**Hand-over after the customer visit: low lidar-guided vehicle for carrying racks**

The customer runs its own warehouses and repairs its own fleet. It wants 120 vehicles a year. Each drives under a standing rack, lifts it on a flat deck, carries it and sets it down. People push these racks today.

- **Rack:** underside 335 ± 5 mm above the floor, 700 mm clear between the legs. It must rise at least 20 mm off the floor and be supported over at least 700 × 500 mm.
- **Load:** 500 kg, its centre up to 100 mm from the deck's centre and up to 500 mm above the deck.
- **Lift:** 50 mm stroke in 8 s or less. The load must stay up without power.
- **Travel:** 1 m/s laden, turning on the spot within a 1,200 mm circle.
- **Floor:** sealed concrete, slopes to 2° in any direction, 10 mm uneven between wheels. It is dusty, and packaging scraps must not get in around the deck.
- **Shift:** eight hours on a charge, driving half the time and laden for half of that.
- **Charging:** the existing docks press two sprung contacts, 10 mm wide, against the vehicle's left side, 174 and 218 mm above the floor. They give 20 A at 48 V. Parking is good to 50 mm along the vehicle.
- **People:** they share the aisles. It must stop for them in both directions, within 0.8 m from full speed, and meet ISO 3691-4.
- **Mass:** 200 kg at most, the limit of their workshop lift table.
- **Repairs:** their fitters have hand tools and a small press. Tyres, battery and worn bearings must be replaceable on site.
- **Price:** about €14,000 each, with all tooling paid back within the first year's vehicles.

Processes and suppliers are open.

## Design

## What the rack and the floor ask

At the 200 kg limit, 700 kg moves. Starting at 0.5 m/s² up 2° takes 700 × (0.5 + 9.81 sin 2°) = 590 N. With 2% rolling drag, 137 N, that makes 727 N. The lift raises 500 kg and about 40 kg of deck and carriage, 5.3 kN.

I set the controlled stop at 1 m/s², which takes 0.5 m from full speed. With the deck up, the load's centre can be 866 mm above the floor, or 776 above the suspension pivots. In a stop while reversing, the load alone tips the chassis over its rear pivots at 9.81 × 105/776 = 1.33 m/s²; the vehicle's own weight raises that to nearly 2. So 1 m/s² is safe in a straight line on the level, and a much harder stop is not. The spring brakes alone can grab at 1.8. That leaves little margin, so it has to be tested with the worst load.

## Standing on three pivots

Turning on the spot calls for two driven wheels on the middle axis. Casters carry the ends.

| Choice | Option | At the brief's limits | Result |
|---|---|---|---|
| Wheels | All on a rigid frame | a 10 mm dip can leave a drive wheel hanging | out |
| | Sprung drive wheels | if half the empty weight goes into the springs, 1.0 kN; 727 N then needs friction 0.73 | slips |
| | Rockers and a cross beam | with the load centred, 27% of 700 kg on the drive wheels, 1.85 kN; friction 0.39 | chosen |
| Lift | Scissor | arms at 10° need 5.3/tan 10° = 30 kN of thrust | heavy pins that wear |
| | Four corner screws | four nuts and bearing sets, kept in step | more to buy and repair |
| | One central screw, four guides | 5.3 kN on one screw | chosen |
| Body | Injection-moulded shells | large moulds shared by 240 shells a year | against the price aim |
| | Vacuum-formed shells | one tool forms both ends | chosen |

Each rocker pivots at x = 205, with a drive wheel 205 mm ahead and a caster 150 behind. The drive wheel so takes 150/355 = 42% of the pivot's load, laden or empty. The front casters share a beam on a central pivot. Ten millimetres of unevenness tilts a rocker by 1.6° and the beam by 1.5°. If the high spots lie on a diagonal, the rear pivots, 422 mm apart, also lean the chassis 1.4° the other way, so the beam swings up to 2.8° against it. Rubber buffers end the travel at 3°, and steel heels land at 3.5°.

With the load at its worst place, a rear pivot carries 285 kg of it. With a third of the vehicle that is about 350 kg, or 3.4 kN. The caster's share is 2.0 kN, within its 300 kg rating. The drive wheel's is 1.45 kN standing and about 1.7 in a stop, against 4 kN for the gearbox bearings.

## Getting a drive into 102 mm

The 210 mm wide battery sets the side walls, which leave 102 mm to the rocker plate. A 400 W servo with its brake is 135 long, so it lies lengthwise on a right-angle 25:1 gearbox.

Each wheel needs 727/2 × 0.1 = 36 N·m to start uphill and 19 to keep climbing. The drive gives 29 rated and 87 peak. One metre per second is 95 rpm at the wheel and 2,390 at the motor, which is good for 3,000.

## One screw under the deck

The same servo turns a 30:1 worm gearbox and a Tr24×5 screw. After losses it gives 9.2 kN rated, and the driver limits it to about 12. At 3,000 rpm the deck rises 8.3 mm/s, so the stroke takes 6 s. The thread's lead angle is atan(5/(π × 21.5)) = 4.2°, against a friction angle of 8.5° at 0.15. It locks itself, and the motor brake backs it.

Four 25 mm shafts take the tilt. The off-centre load gives 490 N·m and a 1 m/s² stop adds about 344. Shared by four shafts, each in two bushings 101 mm apart, that is 2.1 kN per bushing, or 3.4 MPa on 25 × 25 mm. The bushings bear 25. During a lift the off-centre load alone presses 1.2 kN on each of the eight bushings. At a friction of 0.15 that adds 1.5 kN to the lift, which makes 6.8 kN against 9.2 rated. An aluminium H-frame joins shafts, lift tube and deck, and leaves the battery and electronics open from above. A bellows closes the gap below the deck.

The deck is 16 mm aluminium, about 19 kg. In steel it would be 54 kg and break the mass limit.

## Pieces at 120 vehicles a year

| Pieces | Material | Process and what it asks |
|---|---|---|
| Base, walls, bulkheads, top plate | S235, 6 to 10 mm | laser, bend, tap; weld all but the top plate; tabs and slots locate the walls |
| Guide blocks | S235, 45 square | saw; bore all four in one set-up after welding |
| Rockers, caster beam | S235, 12 mm | laser, weld, then bore |
| Pivot seats, bushes, pins | S235; phosphor bronze; hardened shaft steel | mill; turn; cut ground bar |
| Wheel hubs, treads | C45; TPU | turn; mould on |
| Jack foot, lift frame, deck | 6061-T6 | mill or rout from plate |
| Lift screw and tube, nut | C45; phosphor bronze | turn |
| Shells, fascias | ABS, 3 mm | vacuum form; 1° draft, no undercut |
| Brows | ABS | rout from plate |
| Corner rims, stop pockets | PETG; ASA | print, no tooling |
| Charging plate | PA6, copper, brass | mill, turn |
| Brackets | mostly S235 | laser, bend, zinc |

Servos, gearboxes, casters, bearings, bellows, battery, scanners, controls and electronic units are bought. Of the electronics, only the I/O board is made to order.

## Power, stopping and cables

The battery holds 51.2 V × 30 Ah = 1,540 Wh, or 192 W for eight hours. I estimate 160 W on the stated duty, nearly half of it for electronics.

A safety scanner looks out of a slot at each end, and each end has a stop button. On either signal the drives brake under control, then lose torque, and the spring brakes close. A stop button also drops the main contactor. A chopper and resistor take the braking energy when the battery won't.

Two copper strips, 136 × 16 mm, meet the dock. A contactor keeps them dead until the I/O board sees the dock's voltage. Behind it, a step-up charger raises the dock's 48 V to the 57 that a full pack needs. Cables pass the walls through rubber-edged windows and hang in loops at the rockers. The leads to the shells have 150 mm of slack, so that a shell can be held off while it is plugged in. There are no hoses.

## Build and repair

Weld the chassis and bore its guide blocks. Fit the jack, electronics and battery, then the rockers and beam, the end fascias, the top plate and the lift carriage. Shells, charging plate, bellows and deck close it.

For service, sixteen screws free the deck. The battery then lifts out through the H-frame once its strap is off. Six outward-facing screws hold each drive wheel. Pivot bushes press out, and a threaded rod draws in the guide bushings.

## Check against the brief

- **Rack:** met. The lowered deck is at 316 mm, 14 below the lowest rack; raised to 366, it lifts the highest by 26. Width over the charging strips is 574. The deck is 792 × 562 and holds the 700 × 500 area inside its rounded corners.
- **Load:** casters, gearboxes and bushings carry it by the sums above. The strength of frame, rockers and welds isn't shown and has to be worked out, with fatigue.
- **Lift:** met by calculation: 50 mm in 6 s, self-locking.
- **Speed:** met, 1 m/s at 2,390 of the motor's 3,000 rpm. The turning circle is about 1,060 mm, of 1,200 allowed.
- **Turning with the load off centre:** to be tested. I estimate that the worst place needs friction of 0.57, and I assume 0.6. Hard, crowned caster treads keep it that low, and they need the hard floor. If dust lowers the friction, the rocker pivots must move forward to load the drive wheels more, though that brings tipping nearer.
- **Unevenness:** met, but narrowly: the beam uses 2.8° of its 3° in the worst case. The rest is 0.3 mm at the buffers, less than welding and rubber vary, so the beam needs more room or shimmed buffers.
- **2° slopes:** missed for the worst load. A curve at 0.5 m/s² on a cross slope would amount to 0.84 m/s² sideways, and a high load off centre leans the chassis from about 0.8. A steel heel catches it with one drive wheel off the floor, and it may need pushing upright. A full stop in such a curve can lean it on a level floor too, but there it falls back. Three pivots cause this, and it stays open: they must stand wider, or the customer be asked for a lower load centre. Until then such loads must take curves slowly. The vehicle can't tell them from others, so the navigation computer holds every curve to 0.1 m/s² sideways, a radius of 10 m at full speed, with the safety controller watching, at some cost in time. With the slope and the 1.4° lean from an uneven floor that makes 0.68, still close to 0.8. What speed and what stop a curve or a slope then allows, within 0.8 m and by the spring brakes too, has to be worked out and tested with the worst load. Uphill, a load 100 mm aside leaves about 0.5 kN on the lighter drive wheel, so it must also start more gently than 0.5 m/s²; how gently, forward and in reverse, has to be worked out too. The model doesn't have these limits on speed, stops and starts.
- **Stopping in 0.8 m:** 0.5 m plus reaction, which may take 0.3 s, on the level with a centred load. To be tested downhill, and with the load forward or aside, where a lightly loaded drive wheel may slide. Downhill the stop takes 700 × 1.34 − 137 = 800 N; half of that on a wheel that may carry under 0.5 kN needs friction above 0.8, so it slides. How to share the braking, or what speed to allow, comes first.
- **ISO 3691-4, eight hours, dust:** to be tested. The standard's risk assessment and performance levels are still to be worked out.
- **Dock:** met along the vehicle. The strips reach 68 mm each way from their middle, and the contacts need 55. In height a 10 mm contact has 3 mm to spare each way, but 10 mm of uneven floor can shift the strips by 8: the dock floors must be measured, or the strips widened. Charging is met by calculation: filling the 51.2 V pack takes about 57 V, more than the dock's nominal 48, and the step-up charger gives it at 6 A. That is 342 W, or about 7.5 of the dock's 20 A after losses. The electronics stay on to hold the contactor, and take up to 75 W, or 1.4 A of the 6. A shift's 1,280 Wh are 25 Ah, which at the 4.6 A left take about five and a half hours, and the last of the charge somewhat longer. To be tested at the dock.
- **Mass:** budget 160 kg, but a tally of the pieces comes nearer 180. Both are under 200; to be weighed.
- **Repairs:** the layout allows them; times are to be tested. The lift's grease nipple needs the deck off.
- **Price and tooling:** not costed; pieces and tools, also those for fascias and treads, must be priced before release. The single shell tool, printed small covers, laser-cut chassis and single lift screw serve them.

design.py (build123d, millimetres) builds the pieces and their assembly, and ends with product, the parts list, where each made piece names the folder of its shop programs. Its other words: bodies: what moves as one, the first standing still; joins: how the copies of a body hold; joints: a tree, each at 0 in the pose drawn; stops: copies that meet at the end of a range; couples: gears, screws, belts and cables; rolls: how it runs on the floor; cables: drawn only; order: each copy with the way it comes from, and how far; show: about six seconds of the product at work; along: threaded on before the wire is fixed; slings: cloth or cord fast to two bodies; carries: the load of its use; yearly: how many are made in a year; spec: the ratings, loads, sizes and flows of such a product; drives: what moves each axis; tools: tool points with their payload; unit: two parts of one bought reducer or screw. Part 1 of 4:

FILE: design.py
"""Lidar-guided carrier with a lifting deck: 500 kg, 1 m/s, 50 mm of lift. The screen end is -x, the charging side -y."""

import math
from functools import cache

from build123d import *


SIDES = (-1, 1)
CORNERS = [(i, j) for i in SIDES for j in SIDES]
UP, DOWN = (0, 0, 1), (0, 0, -1)
ON_BASE = (Align.CENTER, Align.CENTER, Align.MIN)
HANGING = (Align.CENTER, Align.CENTER, Align.MAX)
PITCH = {3: 0.5, 4: 0.7, 5: 0.8, 6: 1, 8: 1.25, 10: 1.5}  # ISO metric coarse
CLEAR = {3: 3.4, 4: 4.5, 5: 5.5, 6: 6.6, 8: 9, 10: 11}
LEAD_IN, BOSS_CHAMFER, SHAFT_CHAMFER = 0.5, 0.8, 1


def tan(angle):
    return math.tan(math.radians(angle))


def circle_of(diameter, count, start=0):
    """Points evenly spaced on a bolt circle."""
    turns = [math.radians(start + 360 * k / count) for k in range(count)]
    return [(diameter / 2 * math.cos(t), diameter / 2 * math.sin(t)) for t in turns]


def four(x, y):
    return [(i * x, j * y) for i, j in CORNERS]


# ---- Skin
HALF_L, HALF_W, SKIRT_Z, ROOF_Z = 504, 283, 40, 252
OVERHANG, NOSE_X = 11, 508  # the white nose and the brow bow out beyond the fascia; their flat middle
WALL = 3  # ABS as formed
DRAFT = 1  # lets the shells leave their tools
BOW_R, BOW_APEX, CORNER_R, NOSE_BLEND_R, EDGE_R = 650, 508, 76, 60, 9
SLOPE_X, SLOPE, SLOPE_BLEND_R = 334, 14, 60
PAD_X, PAD_SLOPE, PAD_HALF_W, PAD_LEAN, PAD_R, PAD_SETBACK = 349, 7, 90, 38, 8, 0.2
PAD_Z = ROOF_Z - (PAD_X - SLOPE_X) * tan(SLOPE)
DISH_DEPTH, DISH_SLOPE, COVE_R = 2.5, 22, 8
DISH = [(45, 102, 14), (142, 102, 20), (107, 248, 40), (45, 248, 18)]  # down the slope, across, corner radius
LAMP_AT, BUTTON_AT, CONTROL_HOLE = (76, 205), (88, 137), 22.5  # IEC 60947-5-1 hole for 22 mm controls
SEAM = 0.5
HATCH = (580, 486, 10)  # opening under the bellows
ARCH_R, ARCH_Z = 101, 99
BAND_Z, BAND_X, BAND_R = 182, 459, 182  # top of the black band, and the arc in which it sweeps down
RIM_Z, TONGUE_HALF_W = 65, 78
BAND_FOOT_X = BAND_X - math.sqrt(BAND_R**2 - (RIM_Z - BAND_Z + BAND_R) ** 2)
SLOT_X, SLOT_Z0, SLOT_Z1, SLOT_R = 395, 117, 163, 4
LEDGE_X, LEDGE_HALF_W = 368, 262  # the fascia's top, under the brow
BROW_FLOOR, BROW_RIM, BROW_TIP_X = 4, 7, 388
NOTCH_HALF_W, NOTCH_Z, STOP_Z, STOP_PANEL_X, POCKET_WALL = 46, 206, 186, 489, 3
STOP_TRAVEL = 5  # to latch; the mushroom stands 7.5 clear of the pocket's rim
NOSE_SCREW_Y, NOSE_SCREW_Z, NOSE_SINK_D = 59, 194, 6.7
EAR_W, NOSE_INSERT = 12, (4, 6)  # the pocket's ears, behind the shell's nose
SCREEN_AT, SCREEN_BEZEL, SCREEN_BODY, SCREEN_DEPTH, SCREEN_CUT = 97, 98, 87, 22, 90
CLAMP_DRAW = 0.4  # the screws close this gap behind the screen, and so spring its clamp with 160 N
SONAR_Y, SONAR_Z, SONAR_HOLE = 56, 77, 18.5
SCANNER_X, SCANNER_W, SCANNER_Z, SCANNER_H, SCANNER_WINDOW = 462, 60, 69, 50, 65
SCANNER_GAP, BEZEL_W = 2, 72
SHELL_SCREWS = [(x, j * 266) for x in (42, 157) for j in SIDES]
SERVICE_HOLE = (160, 144, 6)
TRIM_R = 2  # left by the router in window corners
RIM_WALL, RIM_LEDGE = 5, 22
RIM_SCREWS = [(305, 268), (437, 250), (484, 105)]
POST_AT, POST_H = (380, 95), 110
POST_SLEEVE, POST_HOLE = (11, 8.8), 11.2  # steel sleeves keep the screws' preload off the ABS

# ---- Deck and bellows
DECK_Z, DECK_T, FACING_T = 298, 16, 2
DECK_APEX, DECK_HALF_W, DECK_BOW_R, DECK_CORNER_R, DECK_CHAMFER = 396, 281, 1100, 35, 1
GROUP_X, GROUP_Y = 230, 202
GROUP_HOLES = [(25, 25), (-28, 28), (28, -28)]
HEAD_CIRCLE, DECK_CBORE, FACING_HOLE = 74, (15, 9), 18
CORNER_SCREWS = [(i * (GROUP_X + x), j * (GROUP_Y + y)) for i, j in CORNERS for x, y in GROUP_HOLES]
DECK_SCREWS = CORNER_SCREWS + circle_of(HEAD_CIRCLE, 4)
BELLOWS_X, BELLOWS_Y, BELLOWS_CORNER, FOLDS, FOLD_DEPTH, FOLD_LAND = 312, 262, 6, 11, 12, 4
FRAME_T, FRAME_X, FRAME_Y, FRAME_OPENING = 2, 328, 270, (584, 488)
FRAME_SCREWS = [(320, j * y) for y in (88, 263) for j in SIDES]
STROKE, OVERTRAVEL = 50, 2

# ---- Charging plate
CHARGE_X, CHARGE_Z, CHARGE_Y = -223, 196, -270
CHARGE_L, CHARGE_H, CHARGE_T, RAMP_L, RAMP_DROP = 192, 76, 20, 24, 9
STRIP_L, STRIP_W, STRIP_T, STRIP_R, STRIP_OFFSET, STRIP_SCREW_X = 136, 16, 6, 3, 22, 42
CHARGE_SCREW_X, GROOVE_W, GROOVE_DEPTH, STRIP_PROUD = 56, 6, 3, 0.5
TERMINAL_D, TERMINAL_FLANGE, TERMINAL_PLAY = 10, (16, 3), 0.1  # the bush is longer than the nylon is thick, so that only metal is clamped
HANGER_HALF_L, HANGER_WEB, HANGER_T, HANGER_SCREWS = 66, 60, 5, [(-18, -34), (18, -34)]

# ---- Service panel in the right side: battery isolator, socket for a hand-held charger, brake release
SERVICE_X, SERVICE_Y, SERVICE_Z, SERVICE_WINDOW = -193, 268, 196, (150, 70)
SERVICE_L, SERVICE_DROP, SERVICE_FLANGE, SERVICE_PITCH = 162, 40, 42, 50
SERVICE_SCREWS = [(-23, -30), (69, -30)]
ISOLATOR_CUT, ISOLATOR_SCREWS = (15, 29), [(0, j * 21) for j in SIDES]

# ---- Drive wheels
WHEEL_D, HUB_D, HUB_BORE, HUB_FACE, HUB_BACK, TREAD_FACE = 200, 180, 158, 16, -32, 8
HUB_CROWN_D, HUB_CROWN_Z = 160, 12  # tread and rim run 3 behind the shell; only the hub's crown stands in the arch, 6 clear of it at the rocker's steel stop
TREAD_KEYS, TREAD_KEY = (-23, -7), (5, 1)  # grooves in the rim that key the tread
AXLE_Z, FLANGE_Y = WHEEL_D / 2, 266
SPIGOT_D, WHEEL_CIRCLE, HUB_DISH_D, WHEEL_TURN, WHEEL_CBORE = 35, 52, 72, -8, (11, 7.5)
WHEEL_SCREWS, WHEEL_PINS = circle_of(WHEEL_CIRCLE, 6), circle_of(WHEEL_CIRCLE, 2, 30)

# ---- Chassis
BASE_Z, BASE_T, BASE_INSET = 50, 10, 8
WEB_T, WEB_Y, WEB_X, WEB_R, WEB_FLANGE_Y = 6, 112, 278, 8, 162
TOP_T, TOP_X, TOP_Y = 8, 327, 271
TOP_Z = ROOF_Z - WALL
WEB_Z = TOP_Z - TOP_T
TAB_L, TAB_H, TAB_PLAY, TAB_SLOT_W, WEB_TABS, BULKHEAD_TABS = 40, 7, 0.3, 7.2, (-200, 0, 200), (-70, 70)
BULKHEAD_HALF_W, WING_Y, WING_Z = 170, 228, 162
SCALLOP_D, SCALLOP_AT = 56, (178, 83)  # softens the end of each bulkhead's foot, where the base plate flexes
DOUBLER_XS, DOUBLER_YS, DOUBLER_T, DOUBLER_PLUG_D, DOUBLER_PLUGS = (140, 305), (92, 210), 10, 20, [(170, 132), (212, 140)]
BASE_NOSE = (500.3, 60)  # backs the fascia, so that a knock reaches the chassis before the scanner
TOP_SCREWS = [(x, 150) for x in (-209, -85, 85, 209)]
WHEEL_NOTCH = (95, 200)
CASTER_WELL_D, JACK_HOLE_D, GUIDE_WELL_D = 136, 38, 34
SERVO_WELL_X, SERVO_WELL = -156, (102, 46, 10)  # the motors dip into these when the buffers give
UPPER_WINDOW, UPPER_WINDOW_Z = (66, 60, 12), 177
END_WINDOW, END_WINDOW_Z, END_WINDOW_X = (34, 46, 12), 184, 202
LOWER_WINDOW, LOWER_WINDOW_Z, LOWER_WINDOW_X = (120, 56, 20), 102, 150
BULKHEAD_WINDOW, BULKHEAD_WINDOW_Y, BULKHEAD_WINDOW_Z = (42, 46, 10), 86, 208
WING_WINDOW_Y, WING_WINDOW_Z = 194, 200
EDGING_T, EDGING_LIP = 1.5, 4
SADDLE_X, SADDLE_Z, SADDLE_SCREW_Z, SADDLE_OPENING = 70, 112, 26, (38, 18)

# ---- Suspension
ROCKER_Y, ROCKER_T, ROCKER_RING_R, ROCK = 226, 12, 66, 3
PIVOT_X, PIVOT_Z, PIN_D, PIN_L = 205, 90, 20, 110  # the chassis' rear tipping edge; the drive wheels take 42% of what the pivots carry
BOSS_D, BOSS_L, BUSH_D, BUSH_L, BUSH_FLANGE, EYE_R = 40, 55.5, 26, 18, (36, 2.5), 32
BUSH_PRESS, BUSH_PLAY = 0.07, 0.12  # pressing closes the play to about 0.06
SEAT_T, SEAT_OFFSET, SEAT_R, SEAT_FOOT, SEAT_SCREW_X = 20, 40.5, 20, (82, 15), 32
KEEPER, KEEPER_T, KEEPER_FLAT, KEEPER_SCREWS = (42, 19), 4, 6, [(-12, -17), (12, -17)]
CASTER_X, CASTER_Y, CASTER_H, CASTER_WHEEL_D, CASTER_TRAIL = 355, 196, 102, 63, 26
CASTER_WHEEL_W, CASTER_CROWN_R = 21.9, 20
CASTER_PAD, CASTER_PAD_T, CASTER_SCREWS = (88, 66), 10, four(34, 20)
PIVOT_Y = (ROCKER_Y + CASTER_Y) / 2  # the boss carries the rocker beside the wheel and, inboard of it, an arm in line with the caster
ARM_Z, NECK_H = CASTER_H + CASTER_PAD_T, 42
BUFFER_D, BUFFER_H, BUFFER_ARM, BEAM_BUFFER_Y = 20, 8, 50, 80
BELLY_Z, BEAM_BELLY_Z = (BASE_Z + BUFFER_H + arm * tan(ROCK) for arm in (BUFFER_ARM, BEAM_BUFFER_Y))
HEEL_ROCK, HEEL_L, ROCKER_HEEL, ARM_HEEL, BEAM_HEEL = 3.5, 10, 105, 79, 109  # when a buffer has given by 0.4 to 0.7, a steel heel this far from the pivot lands on the base plate
NOSE_D, REDUCER_CIRCLE, BEVEL_DROP, ADAPTER_X = 90, 109, 48, 68  # size 90 wheel gearbox
REDUCER_Y = ROCKER_Y - ROCKER_T / 2
REDUCER_SCREWS = circle_of(REDUCER_CIRCLE, 8, 22.5)
SERVO_W, SERVO_L, SERVO_SCREWS = 60, 135, circle_of(70, 4, 45)  # 60 mm servo flange: spigot 50, shaft 14
DRIVE_RATIO, WORM_RATIO = 25, 30

# ---- Lift
FOOT_HALF_L, FOOT_Y0, FOOT_Y1, FOOT_Z = 66, -58, 82, 94
FOOT_SCREWS, FOOT_CBORE = [(i * 53, y) for i in SIDES for y in (-18, 42)], (14, 23)
THRUST_Z, THRUST_D, THRUST_H, THRUST_SEAT_D = 74, 40, 14, 40.5  # two thrust bearings 51204; their housing washers float, and the worm wheel's own bearings centre the screw
FOOT_WEB_D, FOOT_WEB_T = 26, 8  # the web between them takes the load from above and the pull at the bottom stop from below
LOCK_Z = THRUST_Z - FOOT_WEB_T - THRUST_H
LOCK_NUT, LOCK_PITCH, LOCK_RELIEF, SCREW_Z = (32, 9), 1, (18.4, 53, 55), 41  # M20x1
WORM_H, WORM_OFFSET, WORM_FACE_X = 92, 50, -88  # size 050 worm reducer
WORM_SCREWS = [(i * 40, y) for y in (-40, 64) for i in SIDES]
WORM_TOP = FOOT_Z + WORM_H
JOURNAL_D, COLLAR_D, COLLAR_H, HUB_SEAT_D, SCREW_D, SCREW_LEAD, SCREW_TOP = 20, 36, 5, 25, 24, 5, 286  # Tr24x5 to ISO 2904
RELIEF = (18, 178, 187)
CREST_PLAY, ROOT_W, THREAD_ANGLE = 0.25, 1.8, 30  # roots 18.5 in the screw and 24.5 in the nut, with 0.2 of backlash
THREAD_H, NUT_CORE = SCREW_LEAD / 2 + CREST_PLAY, SCREW_D - SCREW_LEAD
KEY, KEY_Z, KEYWAY_DEPTH = (8, 7, 50), 140, 4  # DIN 6885 A
NUT_Z, NUT_FLANGE, NUT_D, NUT_L, NUT_CBORE = WORM_TOP + OVERTRAVEL, (66, 10), 38, 40, (9.5, 5.5)
NUT_SCREWS = circle_of(51, 4, 45)
LIFT_FRAME_T, CROSS_HALF_W, ARM_W, HAUNCH, LIFT_WINDOW, LIFT_WINDOW_Y = 35, 58, 76, 46, (36, 70, 8), 81
LIFT_FRAME_Z, LIFT_STEP_X, LOBE_R, LOBE_ROOT_X = DECK_Z - LIFT_FRAME_T, 189, 24.5, 206
TUBE_D, TUBE_BORE, TUBE_COLLAR_D, TUBE_COLLAR = 62, 28, 116, (8, 20)  # the collar holds the switches' faces 14 from the lift frame, over three times their range
TUBE_Z = NUT_Z + NUT_FLANGE[1]
TUBE_SCREWS, TUBE_SCREW_HOLE, TUBE_CBORE = circle_of(45, 4, 45), 7, (12, 7)  # no pilot here: the tube is screwed to the frame where the nut puts it
GREASE_Z, GREASE_D, GREASE_WAY_D, GREASE_GROOVE = TUBE_Z + sum(TUBE_COLLAR) / 2, 3, 4, (4, 1)
SWITCH_Y, SWITCH_ZS = -69, (TUBE_Z + TUBE_COLLAR[0] + 1, TUBE_Z + TUBE_COLLAR[1] + STROKE - 1)
BEARING_FIT, HUB_PLAY, NUT_PLAY, SWITCH_D, SWITCH_SETTING = 0.012, 0.02, 0.04, 12, 2
# Each shaft runs in two bushings 101 apart, pressed into the one bore of a block that is welded into a corner of side wall and bulkhead.
# 500 kg, 100 off centre and braked at 1.8 m/s2, presses 4.8 MPa on them; they bear 25
GUIDE_BLOCK, GUIDE_BLOCK_H, GUIDE_TOP = 45, 120, WEB_Z - 3
GUIDE_X, GUIDE_Y, GUIDE_BLOCK_Z = WEB_X - GUIDE_BLOCK / 2, WEB_Y + WEB_T + GUIDE_BLOCK / 2, GUIDE_TOP - GUIDE_BLOCK_H
WEB_FLANGE_X = WEB_X - GUIDE_BLOCK
GUIDE_D, GUIDE_BUSH_D, GUIDE_BUSH_L, GUIDE_BUSH_FLANGE = 25, 32, 25, (38, 3)
GUIDE_PRESS, GUIDE_PLAY = 0.04, 0.15  # the play takes up the aluminium lift frame's growth over 15 K
GUIDE_SOCKET = 21
GUIDE_Z0 = GUIDE_BLOCK_Z - GUIDE_BUSH_FLANGE[1] - STROKE - OVERTRAVEL
GUIDE_L = LIFT_FRAME_Z + GUIDE_SOCKET - GUIDE_Z0
STOP_WASHER = (32, 4)

# ---- Electrics
BATTERY, BATTERY_X, STRAP_W, STRAP_SCREW_Y = (196, 210, 225), 172, 60, 136
CRADLE_W, CRADLE_T, STRAP_PAD_T, STRAP_PAD_SQUEEZE = 6.5, 6, 2, 0.3
STRAP_Z = BASE_Z + BATTERY[2] + STRAP_PAD_T - STRAP_PAD_SQUEEZE
DRIVER_X, DRIVER_Z, DRIVER_SCREW_X = 109, 191, 64
JUNCTION_Z, JUNCTION_SCREW_Y = 210, 52
FUSE_AT, MAIN_AT, CHARGER_AT, PRECHARGE_AT, FLOOR_SCREW_X = (-10, -85), (-216, -30), (-216, -80), (-190, 30), 32
STEP_UP_AT, CHOPPER_AT, DUMP_AT = (-108, 61), (-190, 75), (-236, 228)
BUSBAR_AT, BUSBAR_SCREW_Y, BUSBAR_WAYS, BUSBAR_PITCH = (-140, -45), 54, 8, (22, 12)
ANTENNA_AT, ANTENNA_H = (455, 95), 40  # under the plastic noses, beyond the ends of the deck
SPEAKER_AT, SPEAKER_D, SPEAKER_SCREWS = (335, 0), 56, four(27, 27)
SCANNER_FOOT_SCREWS, SCANNER_SCREWS = [(SCANNER_X + k * 20, 0) for k in SIDES], [(k * 18, 10) for k in SIDES]
SCANNER_CHEEK_Z, SCANNER_SETTING = 90, 1.5
TRAY_X, TRAY, TRAY_T, TRAY_POST_H = -180, (184, 212), 5, 130
TRAY_Z = BASE_Z + TRAY_POST_H + TRAY_T
TRAY_POSTS = [(TRAY_X + x, y) for x, y in four(84, 98)]
BOARD_AT, BOARD, BOARD_T, BOARD_POST_H = (-180, -57), (140, 80), 1.6, 10
BOARD_HOLES = [(x, j * 35) for x in (-65, 0, 65) for j in SIDES]
SOCKET_H = {"XH": 7, "PH": 6, "VH": 11, "Micro-Fit": 10}  # JST XH, PH and VH, and Molex Micro-Fit 3.0
BOARD_SOCKETS = {name: (x, y, series) for y, row in (  # only sockets with the same pin-out take the same plug
    (32, (("radio", -52, "XH"), ("safety", -35, "XH"), ("computer", -15, "XH"), ("bus in", 15, "PH"), ("bus out", 33, "PH"), ("supply", 51, "XH"))),
    (-32, (("coil", -54, "Micro-Fit"), ("sense", -44, "VH"), ("front trunk", -27, "XH"), ("reset", -10, "PH"), ("rear trunk", 19, "XH"),
           ("upper switch", 39, "XH"), ("lower switch", 52, "XH")))) for name, x, series in row}
BOARD_POSTS = [(BOARD_AT[0] + x, BOARD_AT[1] + y) for x, y in BOARD_HOLES]
COMPUTER_AT, COMPUTER_SCREWS = (-140, 40), four(35, 44)
RAIL_L, RAIL_SCREW_X, RADIO_AT, RADIO_H = 40, 11, (-204, 40), 56  # EN 60715 top-hat rail, 35 x 7.5
SAFETY_AT, SAFETY_W, SAFETY_H, RAIL_UNIT_L = (-251, 36), 45, 121, 98  # it stands on a shelf below the tray, which leaves 53 between its plugs and the lowered deck
SHELF_Z, SHELF_W, SHELF_L, SHELF_DROP, SHELF_SCREW_Y, SHELF_SCREW_Z = 116, 56, 49, 42, 16, 88
BRACKET_T, BRACKET_R, THIN_T, BEZEL_T = 3, 4, 2, 1


def at(origin, z_dir=UP, x_dir=None):
    """A place whose own z points along z_dir."""
    return Plane(origin, x_dir or ((0, 1, 0) if abs(z_dir[0]) > 0.9 else (1, 0, 0)), z_dir).location


def turned(*profile, mode=Mode.ADD):
    """Revolves a closed (radius, z) outline about z."""
    with BuildSketch(Plane.XZ) as half:
        Polygon(*profile, align=None)
    revolve(half.sketch.moved(Location()), Axis.Z, mode=mode)


def rod(d, z0, z1, mode=Mode.ADD, xy=(0, 0)):
    with Locations((*xy, z0)):
        Cylinder(d / 2, z1 - z0, align=ON_BASE, mode=mode)


def block(xs, ys, zs, mode=Mode.ADD):
    with Locations((sum(xs) / 2, sum(ys) / 2, sum(zs) / 2)):
        Box(abs(xs[1] - xs[0]), abs(ys[1] - ys[0]), abs(zs[1] - zs[0]), mode=mode)


def bored(places, d, depth):
    """Flat-bottomed holes that run against each place's z."""
    with Locations(*places):
        Cylinder(d / 2, depth, align=HANGING, mode=Mode.SUBTRACT)


def pilot_depth(m, depth):
    return depth + 3 * PITCH[m]


def tapped(places, m, depth):
    """Blind metric threads, with the tap drill's run-on and point."""
    core = (m - PITCH[m]) / 2
    bored(places, m, depth)
    bored(places, 2 * core, pilot_depth(m, depth))
    with Locations(*places), Locations(Location((0, 0, -pilot_depth(m, depth)), (180, 0, 0))):
        Cone(core, 0, core / tan(59), align=ON_BASE, mode=Mode.SUBTRACT)


def holes(points, d):
    """Round holes in the sketch at hand."""
    with Locations(*points):
        Circle(d / 2, mode=Mode.SUBTRACT)


def windows(points, width, height, radius):
    with Locations(*points):
        RectangleRounded(width, height, radius, mode=Mode.SUBTRACT)


def rounded_outline(*corners):
    """A sketch through (x, y, corner radius) points."""
    with BuildSketch() as outline:
        Polygon(*[c[:2] for c in corners], align=None)
        for x, y, radius in corners:
            if radius:
                fillet(outline.vertices().sort_by_distance((x, y, 0))[0], radius)
    return outline.sketch


def bent_section(points, t, r):
    """A sheet seen along its bends: t thick to the left of the line through points, with inside radius r."""
    line = [Vector(p) for p in points]
    ways = [(b - a).normalized() for a, b in zip(line, line[1:])]
    normals = [Vector(-w.Y, w.X) for w in ways]
    shifts = [normals[0], *(a + b for a, b in zip(normals, normals[1:])), normals[-1]]
    left = [None, *(a.cross(b).Z > 0 for a, b in zip(ways, ways[1:])), None]
    near = [(p.X, p.Y, 0 if k is None else r + t * k) for p, k in zip(line, left)]
    far = [(p.X + s.X * t, p.Y + s.Y * t, 0 if k is None else r + t * (not k)) for p, s, k in zip(line, shifts, left)]
    return rounded_outline(*near, *far[::-1])


# ================================================================ Skin
def plan(inset, back, upper=False):
    """One end of the body seen from above, from x = back to the nose; upper: above the scanner slot."""
    apex, flat = (BOW_APEX + OVERHANG, NOSE_X) if upper else (BOW_APEX, HALF_L)
    with BuildSketch() as outline:
        with Locations((apex - BOW_R, 0)):
            Circle(BOW_R - inset)
        with Locations((back, 0)):
            Rectangle(flat - inset - back, 2 * (HALF_W - inset), align=(Align.MIN, Align.CENTER), mode=Mode.INTERSECT)
        fillet([v for v in outline.vertices() if v.X > back + 1 and abs(v.Y) > 2 * PAD_HALF_W], CORNER_R - inset)
        fillet([v for v in outline.vertices() if v.X > back + 1 and abs(v.Y) < 2 * PAD_HALF_W], NOSE_BLEND_R - inset)
    return outline.sketch


def lean(z):
    """How far the drafted walls stand in at height z."""
    return (z - SKIRT_Z) * tan(DRAFT)


def tub(inset, z0, back, upper=False):
    with BuildPart() as body:
        extrude(Plane.XY.offset(z0) * plan(inset + lean(z0), back, upper), amount=ROOF_Z + 20 - z0, taper=DRAFT)
    return body.part


def across(sketch):
    """A side-view sketch carried right through the body."""
    with BuildPart() as body:
        extrude(Plane.XZ * sketch, amount=HALF_W + 50, both=True)
    return body.part


SLOPE_PLANE = Plane((SLOPE_X, 0, ROOF_Z), (1, 0, -tan(SLOPE)), (tan(SLOPE), 0, 1))
PAD_PLANE = Plane((PAD_X, 0, PAD_Z), (1, 0, -tan(PAD_SLOPE)), (tan(PAD_SLOPE), 0, 1))
DISH_PLANE = SLOPE_PLANE.offset(-DISH_DEPTH)


def pad(inset):
    """The raised middle of each end."""
    half_w = PAD_HALF_W - inset / math.cos(math.radians(PAD_LEAN))
    low, high = -16, 38
    section = rounded_outline(*[(j * (half_w - z * tan(PAD_LEAN)), z, 0) for j, z in ((-1, low), (1, low), (1, high), (-1, high))])
    with BuildPart() as body:
        extrude(Plane(SLOPE_PLANE.origin, (0, 1, 0), SLOPE_PLANE.x_dir) * section, amount=HALF_L - SLOPE_X + 40, dir=SLOPE_PLANE.x_dir)
        add(tub(inset + PAD_SETBACK, SKIRT_Z, SLOPE_X + 5, upper=True), mode=Mode.INTERSECT)
        split(bisect_by=PAD_PLANE.offset(-inset), keep=Keep.BOTTOM)
        crown = body.faces().filter_by(PAD_PLANE).sort_by(Axis.Z)[-1]
        fillet([e for e in crown.edges() if e.bounding_box().size.X > PAD_HALF_W], EDGE_R - inset)
        fillet([e for e in body.edges() if e.bounding_box().min.X > HALF_L - 20 and SLOPE_PLANE.to_local_coords(e.center()).Z > low + 2 and e.length > 0.5 and abs(e.tangent_at(0.5).Z) < 0.9], PAD_R - inset)
    return body.part


def dish(inset):
    """The shallow recess round a lamp and a control."""
    with BuildSketch() as mouth:
        add(rounded_outline(*DISH))
        offset(amount=(1 + inset) / tan(DISH_SLOPE) + inset * tan(DISH_SLOPE / 2))
    with BuildPart() as body:
        extrude(SLOPE_PLANE.offset(1) * mouth.sketch, amount=1 + DISH_DEPTH + inset, dir=-SLOPE_PLANE.z_dir, taper=90 - DISH_SLOPE)
        fillet(body.faces().filter_by(SLOPE_PLANE).sort_by(SortBy.AREA)[0].edges(), COVE_R + inset)
    return body.part


@cache
def shell_body(inset, z0, back):
    """The solid under a shell's outer face, or, inset by the wall, under its inner one."""
    top, knee, far = ROOF_Z - inset, SLOPE_X - inset * tan(SLOPE / 2), HALF_L + 50
    side = rounded_outline((back - 50, z0 - 50, 0), (far, z0 - 50, 0), (far, top - (far - knee) * tan(SLOPE), 0), (knee, top, SLOPE_BLEND_R - inset), (back - 50, top, 0))
    with BuildPart() as body:
        add(tub(inset, z0, back, upper=True))
        add(across(side), mode=Mode.INTERSECT)
        rim = [e for e in body.edges() if e.bounding_box().min.Z > BAND_Z and e.bounding_box().size.Y < HALF_W]
        fillet(rim, EDGE_R - inset)
        add(pad(inset))
        slope = body.faces().filter_by(SLOPE_PLANE).sort_by(SortBy.AREA)[-1]
        fillet([e for e in slope.edges().filter_by(GeomType.LINE) if abs(e.center().Y) < PAD_HALF_W + 1 and e.bounding_box().size.X > PAD_HALF_W], COVE_R + inset)
        recess = dish(inset)
        add([recess, recess.mirror(Plane.XZ)], mode=Mode.SUBTRACT)
        slope = body.faces().filter_by(SLOPE_PLANE).sort_by(SortBy.AREA)[-1]
        fillet([e for mouth in slope.inner_wires() for e in mouth.edges()], 2 * COVE_R - inset)
    return body.part


def band(grow):
    """The black zone seen from the side."""
    with BuildSketch() as zone:
        with Locations((BAND_X, BAND_Z - BAND_R)):
            Circle(BAND_R + grow)
        with Locations((BAND_X, 0)):
            Rectangle(BAND_R, BAND_Z + grow, align=(Align.MIN, Align.MIN))
        with Locations((BAND_FOOT_X - grow, 0)):
            Rectangle(2 * BAND_R, ROOF_Z, align=(Align.MIN, Align.MIN), mode=Mode.INTERSECT)
    return zone.sketch


def arch():
    with BuildSketch() as opening:
        with Locations((0, ARCH_Z)):
            Circle(ARCH_R)
            Rectangle(2 * ARCH_R, ARCH_Z, align=(Align.CENTER, Align.MAX))
    return opening.sketch


def stop_notch():
    return rounded_outline(*[(j * (NOTCH_HALF_W + SEAM), z, TRIM_R) for j, z in ((-1, BAND_Z - 10), (1, BAND_Z - 10), (1, NOTCH_Z + SEAM), (-1, NOTCH_Z + SEAM))])


CONTROL_PLACES = [DISH_PLANE.location * Location((u, j * v)) for u, v in (LAMP_AT, BUTTON_AT) for j in SIDES]
SCREEN_PLACE = PAD_PLANE.location * Location((SCREEN_AT, 0))
NOSE_PLACES = [at((NOSE_X - lean(NOSE_SCREW_Z), j * NOSE_SCREW_Y, NOSE_SCREW_Z), (1, 0, tan(DRAFT))) for j in SIDES]
SCREEN_CUT_X = SCREEN_PLACE.position.X - WALL / 2 * tan(PAD_SLOPE)


@cache
def make_rear_shell():
    with BuildPart() as shell:
        add(shell_body(0, SKIRT_Z, -20))
        add(shell_body(WALL, SKIRT_Z - 5, -30), mode=Mode.SUBTRACT)
        split(bisect_by=Plane.YZ.offset(SEAM))
        add([across(arch()), across(band(SEAM))], mode=Mode.SUBTRACT)
        extrude(Plane.YZ.offset(STOP_PANEL_X) * stop_notch(), amount=30, dir=(1, 0, 0), mode=Mode.SUBTRACT)
        with BuildSketch(Plane.XY.offset(TOP_Z - 2)):
            RectangleRounded(*HATCH)
            with Locations(*SHELL_SCREWS, *FRAME_SCREWS):
                Circle(CLEAR[6] / 2)
        extrude(amount=10, mode=Mode.SUBTRACT)
        bored([place * Location((0, 0, 1)) for place in CONTROL_PLACES], CONTROL_HOLE, WALL + 2)
        with Locations(*NOSE_PLACES):
            CounterSinkHole(CLEAR[3] / 2, NOSE_SINK_D / 2, WALL + 1, counter_sink_angle=90)
    return shell.part


def make_front_shell():
    """The rear shell with windows for the screen, the charging plate and the service panel; it is fitted turned end for end."""
    with BuildPart() as shell:
        add(make_rear_shell())
        with BuildSketch(Plane.XY.offset(NOTCH_Z)):
            with Locations((SCREEN_CUT_X, 0)):
                RectangleRounded(SCREEN_CUT, SCREEN_CUT, TRIM_R)
        extrude(amount=ROOF_Z - NOTCH_Z, mode=Mode.SUBTRACT)
        with BuildSketch(Plane.XZ.offset(-HALF_W - 5)):
            with Locations((-CHARGE_X, CHARGE_Z)):
                RectangleRounded(CHARGE_L + 2, CHARGE_H + 2, TRIM_R)
            with Locations(SERVICE_HOLE[:2]):
                Circle(SERVICE_HOLE[2] / 2)
        extrude(amount=15, mode=Mode.SUBTRACT)
        with BuildSketch(Plane.XZ.offset(HALF_W + 5)):
            with Locations((-SERVICE_X, SERVICE_Z)):
                RectangleRounded(*SERVICE_WINDOW, TRIM_R)
        extrude(amount=-15, mode=Mode.SUBTRACT)
    return shell.part


@cache
def fascia_body(inset, z0, back):
    """The stepped solid whose lower tread is the floor of the scanner slot."""
    far, edge_r = HALF_L + 50, SLOT_R - inset
    side = rounded_outline((back - 50, z0 - 50, 0), (far, z0 - 50, 0), (far, SLOT_Z0 - inset, 0), (SLOT_X + 2 - inset, SLOT_Z0 - inset, 2 + inset),
                           (SLOT_X - inset, SLOT_Z1 - inset, edge_r + 1), (back - 50, SLOT_Z1 - inset, 0))
    with BuildPart() as body:
        add(tub(inset, z0, back))
        add(across(side), mode=Mode.INTERSECT)
        fillet([e for e in body.edges() if e.bounding_box().min.Z > SLOT_Z0 - 10 and e.bounding_box().size.Y < HALF_W], edge_r)
    return body.part


SONAR_PLACES = [at((HALF_L - lean(SONAR_Z), j * SONAR_Y, SONAR_Z), (1, 0, tan(DRAFT))) for j in SIDES]


def make_fascia():
    with BuildPart() as fascia:
        add(fascia_body(0, SKIRT_Z, 260))
        add(fascia_body(WALL, SKIRT_Z - 5, 250), mode=Mode.SUBTRACT)
        with BuildPart(mode=Mode.INTERSECT):
            add(across(band(0)))
            block((LEDGE_X, SLOT_X), (-LEDGE_HALF_W, LEDGE_HALF_W), (SLOT_Z0, BAND_Z))
        for j in SIDES:
            block((0, HALF_L + 5), (j * TONGUE_HALF_W, j * (HALF_W + 5)), (0, RIM_Z), Mode.SUBTRACT)
        with BuildSketch(Plane.XY.offset(SLOT_Z0 - 10)):
            with Locations((SCANNER_X, 0)):
                RectangleRounded(SCANNER_WINDOW, SCANNER_WINDOW, 4)
        extrude(amount=20, mode=Mode.SUBTRACT)
        bored([(POST_AT[0], j * POST_AT[1], SLOT_Z1) for j in SIDES], POST_HOLE, WALL + 1)
        bored([place * Location((0, 0, 1)) for place in SONAR_PLACES], SONAR_HOLE, WALL + 2)
    return fascia.part


def brow_outline():
    with BuildSketch() as outline:
        add(plan(lean(BAND_Z - 8), LEDGE_X, upper=True))
        with Locations(*[(LEDGE_X, j * HALF_W) for j in SIDES]):
            RectangleRounded(2 * (BROW_TIP_X - LEDGE_X), 2 * (HALF_W - LEDGE_HALF_W), 7, mode=Mode.SUBTRACT)
    return outline.sketch


def brow_pocket():
    with BuildSketch() as outline:
        add(plan(lean(BAND_Z - 8) + BROW_RIM, LEDGE_X - 20, upper=True))
        with Locations((NOSE_X, 0)):
            Rectangle(60, 2 * NOTCH_HALF_W + SEAM)
    return outline.sketch


def make_brow():
    """Roof of the scanner slot; its rim is the black band above the slot."""
    # A piece of its own, because a formed fascia can't leave its tool with this undercut
    with BuildPart() as brow:
        extrude(Plane.XY.offset(SLOT_Z1) * brow_outline(), amount=BAND_Z - SLOT_Z1, dir=UP)
        extrude(Plane.XY.offset(SLOT_Z1 + BROW_FLOOR) * brow_pocket(), amount=BAND_Z - SLOT_Z1, dir=UP, mode=Mode.SUBTRACT)
        with BuildPart(mode=Mode.INTERSECT):
            add(across(band(0)))
            block((LEDGE_X, SLOT_X), (-HALF_W, HALF_W), (SLOT_Z1, SLOT_Z1 + BROW_FLOOR))
        bored([(POST_AT[0], j * POST_AT[1], BAND_Z) for j in SIDES], POST_HOLE, BAND_Z - SLOT_Z1)
    return brow.part


def make_stop_pocket():
    """The recess that carries the stop button; the shell's nose is screwed to its ears."""
    z0, face = SLOT_Z1 + BROW_FLOOR, NOSE_X - lean(STOP_Z)
    with BuildPart() as pocket:
        with BuildSketch(Plane.YZ.offset(STOP_PANEL_X - POCKET_WALL)):
            with Locations((0, (z0 + NOTCH_Z) / 2)):
                RectangleRounded(2 * NOTCH_HALF_W, NOTCH_Z - z0, TRIM_R)
            holes([(0, STOP_Z)], CONTROL_HOLE)
        extrude(amount=face - STOP_PANEL_X + POCKET_WALL)
        with BuildSketch(Plane.YZ.offset(STOP_PANEL_X)):
            with Locations((0, (z0 + NOTCH_Z) / 2)):
                RectangleRounded(2 * (NOTCH_HALF_W - POCKET_WALL), NOTCH_Z - z0 - 2 * POCKET_WALL, 1)
        extrude(amount=30, mode=Mode.SUBTRACT)
        with BuildPart():
            for j in SIDES:
                block((STOP_PANEL_X - POCKET_WALL, face), (j * (NOTCH_HALF_W - 1), j * (NOSE_SCREW_Y + EAR_W / 2)), (NOSE_SCREW_Z - EAR_W / 2, NOSE_SCREW_Z + EAR_W / 2))
            split(bisect_by=Plane(NOSE_PLACES[0]).offset(-WALL), keep=Keep.BOTTOM)
        bored([place * Location((0, 0, -WALL)) for place in NOSE_PLACES], NOSE_INSERT[0], NOSE_INSERT[1] + 2)
    return pocket.part


def make_left_rim():
    with BuildPart() as rim:
        extrude(Plane.XY.offset(SKIRT_Z) * plan(0, BAND_FOOT_X + SEAM), amount=RIM_Z - SEAM - SKIRT_Z, dir=UP)
        extrude(plan(RIM_WALL, 0), amount=BASE_Z, dir=UP, mode=Mode.SUBTRACT)
        extrude(plan(RIM_LEDGE, 0), amount=RIM_Z, dir=UP, mode=Mode.SUBTRACT)
        block((0, HALF_L + 5), (-HALF_W - 5, TONGUE_HALF_W + SEAM), (0, RIM_Z), Mode.SUBTRACT)
        bored([(*p, RIM_Z) for p in RIM_SCREWS], 6, RIM_Z - BASE_Z)
    return rim.part


def make_right_rim():
    with BuildPart() as rim:
        add(mirror(make_left_rim(), Plane.XZ, mode=Mode.PRIVATE))
    return rim.part


def make_scanner_bezel():
    with BuildPart() as bezel:
        with BuildSketch():
            RectangleRounded(BEZEL_W, BEZEL_W, 2)
            windows([(0, 0)], SCANNER_W + 2 * SCANNER_GAP, SCANNER_W + 2 * SCANNER_GAP, 4)
        extrude(amount=BEZEL_T)
    return bezel.part


def deck_outline(inset=0):
    with BuildSketch() as outline:
        Rectangle(2 * DECK_APEX + 10, 2 * (DECK_HALF_W - inset))
        for i in SIDES:
            with Locations((i * (DECK_APEX - DECK_BOW_R), 0)):
                Circle(DECK_BOW_R - inset, mode=Mode.INTERSECT)
        fillet([v for v in outline.vertices() if abs(v.Y) > DECK_CORNER_R], DECK_CORNER_R - inset)
    return outline.sketch


def make_deck():
    with BuildPart() as deck:
        extrude(deck_outline(), amount=DECK_T, dir=UP)
        chamfer(deck.edges().filter_by(Plane.XY), DECK_CHAMFER)
        with Locations(*[(*p, DECK_T) for p in DECK_SCREWS]):
            CounterBoreHole(CLEAR[8] / 2, DECK_CBORE[0] / 2, DECK_CBORE[1])
    return deck.part


def make_deck_facing():
    with BuildPart() as facing:
        with BuildSketch():
            add(deck_outline(DECK_CHAMFER + 0.5))
            holes(DECK_SCREWS, FACING_HOLE)
        extrude(amount=FACING_T)
    return facing.part


def make_bellows():
    def ring(inset, z):
        x, y, c = BELLOWS_X - inset, BELLOWS_Y - inset, BELLOWS_CORNER
        return Wire.make_polygon([(x, y - c, z), (x - c, y, z), (c - x, y, z), (-x, y - c, z), (-x, c - y, z), (c - x, -y, z), (x - c, -y, z), (x, c - y, z)])

    step = (DECK_Z - ROOF_Z - 2 * FRAME_T) / (2 * FOLDS)
    with BuildPart() as bellows:
        for land, mode in ((0, Mode.ADD), (FOLD_LAND, Mode.SUBTRACT)):
            add(Solid.make_loft([ring(land + FOLD_DEPTH * (1 - k % 2), k * step) for k in range(2 * FOLDS + 1)], ruled=True), mode=mode)
    return bellows.part


def make_lower_frame():
    with BuildPart() as frame:
        with BuildSketch():
            RectangleRounded(2 * FRAME_X, 2 * FRAME_Y, 2)
            windows([(0, 0)], *FRAME_OPENING, 4)
            windows([(i * x, math.copysign(FRAME_Y, y)) for x, y in SHELL_SCREWS for i in SIDES], 18, 20, 6)
            holes([(i * x, y) for x, y in FRAME_SCREWS for i in SIDES], CLEAR[5])
        extrude(amount=FRAME_T)
    return frame.part


def make_upper_frame():
    """Its corners are clamped between the deck and the lift frame"""
    with BuildPart() as frame:
        with BuildSketch() as opening:
            Rectangle(*FRAME_OPENING)
            with Locations(*four(GROUP_X + ARM_W / 2, GROUP_Y + ARM_W / 2)):
                Rectangle(2 * ARM_W, 2 * ARM_W, mode=Mode.SUBTRACT)
            fillet(opening.vertices(), 8)
        with BuildSketch() as outline:
            RectangleRounded(2 * BELLOWS_X, 2 * BELLOWS_Y, BELLOWS_CORNER)
            add(opening.sketch, mode=Mode.SUBTRACT)
            holes(CORNER_SCREWS, CLEAR[8])
        extrude(outline.sketch, amount=FRAME_T)
    return frame.part


CHARGE_SCREWS = [(i * CHARGE_SCREW_X, 0) for i in SIDES]
STRIP_SCREWS = [(i * STRIP_SCREW_X, j * STRIP_OFFSET) for j in SIDES for i in SIDES]
TERMINALS = STRIP_SCREWS[1::2]
CHARGE_CBORE, STRIP_PLAY, STRIP_SINK_D, TERMINAL_HOLE = (11, 9), 0.2, 11.2, TERMINAL_D + 0.2
STRIP_Z = CHARGE_T + STRIP_PROUD - STRIP_T


def insulator_section():
    x, z = CHARGE_L / 2, CHARGE_T - RAMP_DROP
    return rounded_outline((-x, 0, 0), (x, 0, 0), (x, z, 0), (x - RAMP_L, CHARGE_T, 0), (RAMP_L - x, CHARGE_T, 0), (-x, z, 0))


def strip_pocket():
    with BuildSketch() as outline:
        RectangleRounded(STRIP_L + 2 * STRIP_PLAY, STRIP_W + 2 * STRIP_PLAY, STRIP_R + STRIP_PLAY)
    return outline.sketch


def make_charging_insulator():
    with BuildPart() as insulator:
        extrude(Plane.XZ * insulator_section(), amount=CHARGE_H / 2, both=True)
        with BuildSketch(Plane.XY.offset(CHARGE_T)):
            with Locations(*[(0, j * STRIP_OFFSET) for j in SIDES]):
                add(strip_pocket())
        extrude(amount=STRIP_Z - CHARGE_T, mode=Mode.SUBTRACT)
        block((-CHARGE_L, CHARGE_L), (-GROOVE_W / 2, GROOVE_W / 2), (CHARGE_T - GROOVE_DEPTH, CHARGE_T), Mode.SUBTRACT)
        bored([(*p, CHARGE_T) for p in CHARGE_SCREWS], *CHARGE_CBORE)
        bored([(*p, CHARGE_T) for p in CHARGE_SCREWS + STRIP_SCREWS], CLEAR[5], CHARGE_T)
        bored([(*p, CHARGE_T) for p in TERMINALS], TERMINAL_HOLE, CHARGE_T)
    return insulator.part


def make_charging_strip():
    with BuildPart() as strip:
        with BuildSketch():
            RectangleRounded(STRIP_L, STRIP_W, STRIP_R)
        extrude(amount=STRIP_T)
        chamfer(strip.faces().sort_by(Axis.Z)[-1].edges(), STRIP_PROUD)
        with Locations(*[(i * STRIP_SCREW_X, 0, STRIP_T) for i in SIDES]):
            CounterSinkHole(CLEAR[5] / 2, STRIP_SINK_D / 2, counter_sink_angle=90)
    return strip.part


TERMINAL_L = STRIP_Z + TERMINAL_PLAY


def make_terminal_bush():
    """Carries the charge from the strip's back through the insulator to the lug"""
    a, b, f, c = CLEAR[5] / 2, TERMINAL_D / 2, TERMINAL_FLANGE[0] / 2, LEAD_IN
    with BuildPart() as bush:
        turned((a, -TERMINAL_FLANGE[1]), (f, -TERMINAL_FLANGE[1]), (f, 0), (b, 0), (b, TERMINAL_L - c), (b - c, TERMINAL_L), (a, TERMINAL_L))
    return bush.part


# ================================================================ Chassis
SEAT_CENTRES = [(PIVOT_X, j * (PIVOT_Y + k * SEAT_OFFSET)) for j in SIDES for k in SIDES]
BEAM_SEAT_CENTRES = [(-CASTER_X + k * SEAT_OFFSET, 0) for k in SIDES]
SEAT_SCREWS = [(x + k * SEAT_SCREW_X, y) for x, y in SEAT_CENTRES for k in SIDES] + [(x, k * SEAT_SCREW_X) for x, _ in BEAM_SEAT_CENTRES for k in SIDES]
BUFFERS = [p for j in SIDES for p in ((PIVOT_X - BUFFER_ARM, j * ROCKER_Y), (PIVOT_X + BUFFER_ARM, j * CASTER_Y), (-CASTER_X, j * BEAM_BUFFER_Y))]
ALL_RIM_SCREWS = [(i * x, j * y) for i, j in CORNERS for x, y in RIM_SCREWS]
ALL_SCANNER_FOOT_SCREWS = [(i * x, y) for i in SIDES for x, y in SCANNER_FOOT_SCREWS]
FLOOR_SCREWS = [(x + k * FLOOR_SCREW_X, y) for x, y in (FUSE_AT, MAIN_AT, CHARGER_AT, PRECHARGE_AT, STEP_UP_AT, CHOPPER_AT, DUMP_AT) for k in SIDES] + [(BUSBAR_AT[0], BUSBAR_AT[1] + k * BUSBAR_SCREW_Y) for k in SIDES]

ALL_SPEAKER_SCREWS = [(SPEAKER_AT[0] + x, SPEAKER_AT[1] + y) for x, y in SPEAKER_SCREWS]
BASE_THREADS = {8: SEAT_SCREWS + FOOT_SCREWS + four(*POST_AT), 6: BUFFERS, 4: ALL_SPEAKER_SCREWS,
                5: ALL_RIM_SCREWS + ALL_SCANNER_FOOT_SCREWS + FLOOR_SCREWS + TRAY_POSTS}


def make_base_plate():
    with BuildPart() as base:
        with BuildSketch(Plane.XY.offset(BASE_Z - BASE_T)):
            add(plan(BASE_INSET, 0))
            mirror(about=Plane.YZ)
            RectangleRounded(2 * BASE_NOSE[0], 2 * BASE_NOSE[1], 3)
            windows([(0, j * HALF_W) for j in SIDES], 2 * WHEEL_NOTCH[0], 2 * (HALF_W - WHEEL_NOTCH[1]), 10)
            holes(four(CASTER_X, CASTER_Y), CASTER_WELL_D)
            windows([(SERVO_WELL_X, j * (REDUCER_Y - BEVEL_DROP)) for j in SIDES], *SERVO_WELL)
            holes([(0, 0)], JACK_HOLE_D)
            holes(four(GUIDE_X, GUIDE_Y), GUIDE_WELL_D)
            holes([SPEAKER_AT], SPEAKER_D)
            windows([(BATTERY_X, 0)], 130, 130, 20)
            middle = (TAB_SLOT_W - TAB_PLAY) / 2  # a slot's inner edge locates the tab; the rest takes the plug weld
            with Locations(*[(x, j * (WEB_Y + middle)) for x in WEB_TABS for j in SIDES]):
                Rectangle(TAB_L + TAB_PLAY, TAB_SLOT_W, mode=Mode.SUBTRACT)
            with Locations(*[(i * (WEB_X + middle), y) for y in BULKHEAD_TABS for i in SIDES]):
                Rectangle(TAB_SLOT_W, TAB_L + TAB_PLAY, mode=Mode.SUBTRACT)
            for m, points in BASE_THREADS.items():
                holes(points, m)
        extrude(amount=BASE_T)
    return base.part


def make_pivot_doubler():
    """Welded under the base plate, all round and through two plugs, where a rocker's seats hang outboard of the side wall. The left one is turned over."""
    with BuildPart() as doubler:
        with BuildSketch():
            with Locations((sum(DOUBLER_XS) / 2, sum(DOUBLER_YS) / 2)):
                RectangleRounded(DOUBLER_XS[1] - DOUBLER_XS[0], DOUBLER_YS[1] - DOUBLER_YS[0], 10)
            holes([(CASTER_X, CASTER_Y)], CASTER_WELL_D + 12)
            holes([(GUIDE_X, GUIDE_Y)], GUIDE_WELL_D)
            holes(DOUBLER_PLUGS, DOUBLER_PLUG_D)
            holes([(PIVOT_X + k * SEAT_SCREW_X, PIVOT_Y - SEAT_OFFSET) for k in SIDES], 12)
        extrude(amount=DOUBLER_T)
    return doubler.part


DRIVER_SCREWS = [(i * DRIVER_X + k * DRIVER_SCREW_X, DRIVER_Z) for i in SIDES for k in SIDES]
WALL_THREADS = DRIVER_SCREWS + [(i * SADDLE_X, SADDLE_Z + k * SADDLE_SCREW_Z) for i in SIDES for k in SIDES]


def make_side_wall():
    """The flange runs from guide block to guide block and is welded to both; the ends stay flat behind them."""
    section = bent_section([(WEB_Y + WEB_T, BASE_Z), (WEB_Y + WEB_T, WEB_Z - WEB_T), (WEB_FLANGE_Y, WEB_Z - WEB_T)], WEB_T, WEB_R)
    with BuildPart() as wall:
        extrude(Plane.YZ * section, amount=WEB_FLANGE_X, both=True)
        for i in SIDES:
            block((i * WEB_FLANGE_X, i * WEB_X), (WEB_Y, WEB_Y + WEB_T), (BASE_Z, GUIDE_TOP))
        for x in WEB_TABS:
            block((x - TAB_L / 2, x + TAB_L / 2), (WEB_Y, WEB_Y + WEB_T), (BASE_Z - TAB_H, BASE_Z))
        with BuildSketch(Plane.XZ.offset(-WEB_Y)):
            with Locations((0, UPPER_WINDOW_Z)):
                RectangleRounded(*UPPER_WINDOW)
            with Locations(*[(i * END_WINDOW_X, END_WINDOW_Z) for i in SIDES]):
                RectangleRounded(*END_WINDOW)
            with Locations(*[(i * (WEB_FLANGE_X + WEB_T / 2), WEB_Z) for i in SIDES]):
                SlotCenterToCenter(2 * (WEB_R + WEB_T) + 1, WEB_T, rotation=90)  # bend reliefs
            with Locations(*[(i * LOWER_WINDOW_X, LOWER_WINDOW_Z) for i in SIDES]):
                RectangleRounded(*LOWER_WINDOW)
            with Locations(*WALL_THREADS):
                Circle(2)
        extrude(amount=-WEB_T, mode=Mode.SUBTRACT)
        bored([(*p, WEB_Z) for p in TOP_SCREWS], 6, WEB_T)
    return wall.part


SHELF_SCREWS = [(SAFETY_AT[1] + j * SHELF_SCREW_Y, SHELF_SCREW_Z) for j in SIDES]
BULKHEAD_THREADS = {4: [(j * JUNCTION_SCREW_Y, JUNCTION_Z) for j in SIDES], 5: [(-y, z) for y, z in SHELF_SCREWS]}


def make_bulkhead():
    half = [(BULKHEAD_HALF_W, BASE_Z, 0), (BULKHEAD_HALF_W, WING_Z, 8), (WING_Y, WING_Z, 10), (WING_Y, WEB_Z, 2)]
    with BuildPart() as bulkhead:
        with BuildSketch():
            add(rounded_outline(*half, *[(-y, z, r) for y, z, r in half[::-1]]))
            with Locations(*[(y, BASE_Z) for y in BULKHEAD_TABS]):
                Rectangle(TAB_L, TAB_H, align=(Align.CENTER, Align.MAX))
            holes([(j * SCALLOP_AT[0], SCALLOP_AT[1]) for j in SIDES], SCALLOP_D)
            windows([(0, 147)], 150, 60, 15)
            windows([(j * BULKHEAD_WINDOW_Y, BULKHEAD_WINDOW_Z) for j in SIDES], *BULKHEAD_WINDOW)
            windows([(j * WING_WINDOW_Y, WING_WINDOW_Z) for j in SIDES], *BULKHEAD_WINDOW)
            for m, points in BULKHEAD_THREADS.items():
                holes(points, m)
        extrude(amount=WEB_T)
    return bulkhead.part


def make_guide_block():
    """Welded in rough; the four are then bored in one set-up of the chassis, from the jack's centre, so that they are parallel and stand at the lift frame's centres."""
    with BuildPart() as guide:
        Box(GUIDE_BLOCK, GUIDE_BLOCK, GUIDE_BLOCK_H, align=ON_BASE)
        rod(GUIDE_BUSH_D, 0, GUIDE_BLOCK_H, Mode.SUBTRACT)
        chamfer(guide.edges().filter_by(GeomType.CIRCLE), SHAFT_CHAMFER)
    return guide.part


ALL_TOP_SCREWS = [(x, j * y) for j in SIDES for x, y in TOP_SCREWS]
ALL_SHELL_SCREWS = [(i * x, y) for i in SIDES for x, y in SHELL_SCREWS]
ALL_FRAME_SCREWS = [(i * x, y) for i in SIDES for x, y in FRAME_SCREWS]
ALL_HANGER_SCREWS = [(CHARGE_X + x, CHARGE_Y - z) for x, z in HANGER_SCREWS]
ALL_SERVICE_SCREWS = [(SERVICE_X - x, SERVICE_Y + z) for x, z in SERVICE_SCREWS]
STRAP_SCREWS = [(BATTERY_X, j * STRAP_SCREW_Y) for j in SIDES]
TOP_THREADS = {5: ALL_SHELL_SCREWS + ALL_FRAME_SCREWS + ALL_HANGER_SCREWS + ALL_SERVICE_SCREWS + STRAP_SCREWS}


def make_top_plate():
    with BuildPart() as top:
        with BuildSketch() as plate:
            RectangleRounded(2 * TOP_X, 2 * TOP_Y, 4)
            windows([(0, 0)], 2 * WEB_X, 2 * WEB_Y + 8, 10)
            windows([(i * GUIDE_X, 0) for i in SIDES], GUIDE_BLOCK, 2 * GUIDE_Y + GUIDE_BLOCK, 10)
            fillet([v for v in plate.vertices() if abs(abs(v.X) - WEB_X + GUIDE_BLOCK) < 0.01 and abs(v.Y) < GUIDE_Y], 10)
            windows([(0, j * 208) for j in SIDES], 300, 76, 20)
            holes(ALL_TOP_SCREWS, CLEAR[6])
            for m, points in TOP_THREADS.items():
                holes(points, m)
        extrude(amount=TOP_T)
    return top.part


def make_charging_hanger():
    """Carries the charging plate under the top plate; z = 0 is the face that the insulator bears on."""
    high = WEB_Z - CHARGE_Z
    section = bent_section([(-CHARGE_H / 2, 0), (high, 0), (high, -44)][::-1], HANGER_T, HANGER_T)
    with BuildPart() as hanger:
        extrude(Plane.YZ * section, amount=HANGER_WEB / 2, both=True)
        block((-HANGER_HALF_L, HANGER_HALF_L), (-11, 11), (-HANGER_T, 0))
        bored(CHARGE_SCREWS, 5, HANGER_T)
        bored([at((x, high, z), (0, 1, 0)) for x, z in HANGER_SCREWS], CLEAR[5], HANGER_T)
    return hanger.part


def make_service_panel():
    """Hangs under the top plate, far enough in for the shell to pass its controls; z = 0 is its outer face."""
    high = WEB_Z - SERVICE_Z
    section = bent_section([(high, -SERVICE_FLANGE), (high, 0), (-SERVICE_DROP, 0)], BRACKET_T, BRACKET_R)
    with BuildPart() as panel:
        extrude(Plane.YZ * section, amount=SERVICE_L / 2, both=True)
        with BuildSketch():
            with Locations((0, 0), (SERVICE_PITCH, 0)):
                Circle(CONTROL_HOLE / 2)
            with Locations((-SERVICE_PITCH, 0)):
                RectangleRounded(*ISOLATOR_CUT, 1)
                with Locations(*ISOLATOR_SCREWS):
                    Circle(CLEAR[4] / 2)
        extrude(amount=-BRACKET_T, mode=Mode.SUBTRACT)
        bored([at((x, high, z), (0, 1, 0)) for x, z in SERVICE_SCREWS], CLEAR[5], BRACKET_T)
    return panel.part


def make_scanner_bracket():
    """The scanner is levelled in the four upright slots, by 2.5 degrees each way in pitch and roll."""
    y = SCANNER_W / 2 + BRACKET_T
    section = bent_section([(-y, SCANNER_CHEEK_Z), (-y, BASE_Z), (y, BASE_Z), (y, SCANNER_CHEEK_Z)], BRACKET_T, BRACKET_R)
    with BuildPart() as bracket:
        extrude(Plane.YZ.offset(SCANNER_X) * section, amount=SCANNER_W / 2, both=True)
        bored([(*p, BASE_Z + BRACKET_T) for p in SCANNER_FOOT_SCREWS], CLEAR[5], BRACKET_T)
        with BuildSketch(Plane.XZ):
            with Locations(*[(SCANNER_X + x, SCANNER_Z + z) for x, z in SCANNER_SCREWS]):
                SlotCenterToCenter(2 * SCANNER_SETTING, CLEAR[4], rotation=90)
        extrude(amount=y, both=True, mode=Mode.SUBTRACT)
    return bracket.part


def make_battery_strap():
    y, z, end = WEB_Y, STRAP_Z, STRAP_SCREW_Y + 12
    section = bent_section([(-end, TOP_Z), (-y, TOP_Z), (-y, z), (y, z), (y, TOP_Z), (end, TOP_Z)], THIN_T, THIN_T)
    with BuildPart() as strap:
        extrude(Plane.YZ * section, amount=STRAP_W / 2, both=True)
        bored([(0, j * STRAP_SCREW_Y, TOP_Z + THIN_T) for j in SIDES], CLEAR[5], THIN_T)
    return strap.part


def make_strap_pad():
    with BuildPart() as rubber:
        with BuildSketch():
            RectangleRounded(STRAP_W - 4, BATTERY[1] - 10, 3)
        extrude(amount=STRAP_PAD_T)
    return rubber.part


def make_battery_cradle():
    """Locates the pack's foot between the walls, the bulkhead and the jack."""
    with BuildPart() as cradle:
        with BuildSketch():
            RectangleRounded(BATTERY[0] + 2 * CRADLE_W, BATTERY[1] + 2 * CRADLE_W, 12)
            windows([(0, 0)], BATTERY[0] + 0.4, BATTERY[1] + 0.4, 8)
        extrude(amount=CRADLE_T)
    return cradle.part


SCREEN_CLAMP_SCREWS, CLAMP_Z = [(0, j * 22) for j in SIDES], -SCREEN_DEPTH - CLAMP_DRAW


def make_screen_clamp():
    """Draws the screen's bezel down onto the shell."""
    y = SCREEN_CUT / 2 + 3
    section = bent_section([(y, -WALL), (y, CLAMP_Z), (-y, CLAMP_Z), (-y, -WALL)], THIN_T, THIN_T)
    with BuildPart() as clamp:
        extrude(Plane.YZ * section, amount=15, both=True)
        bored([(*p, CLAMP_Z) for p in SCREEN_CLAMP_SCREWS], CLEAR[4], THIN_T)
    return clamp.part


ALL_COMPUTER_SCREWS = [(COMPUTER_AT[0] + x, COMPUTER_AT[1] + y) for x, y in COMPUTER_SCREWS]
RADIO_RAIL_SCREWS, SAFETY_RAIL_SCREWS = ([(x + k * RAIL_SCREW_X, y) for k in SIDES] for x, y in (RADIO_AT, SAFETY_AT))
TRAY_THREADS = {3: BOARD_POSTS, 4: ALL_COMPUTER_SCREWS + RADIO_RAIL_SCREWS}
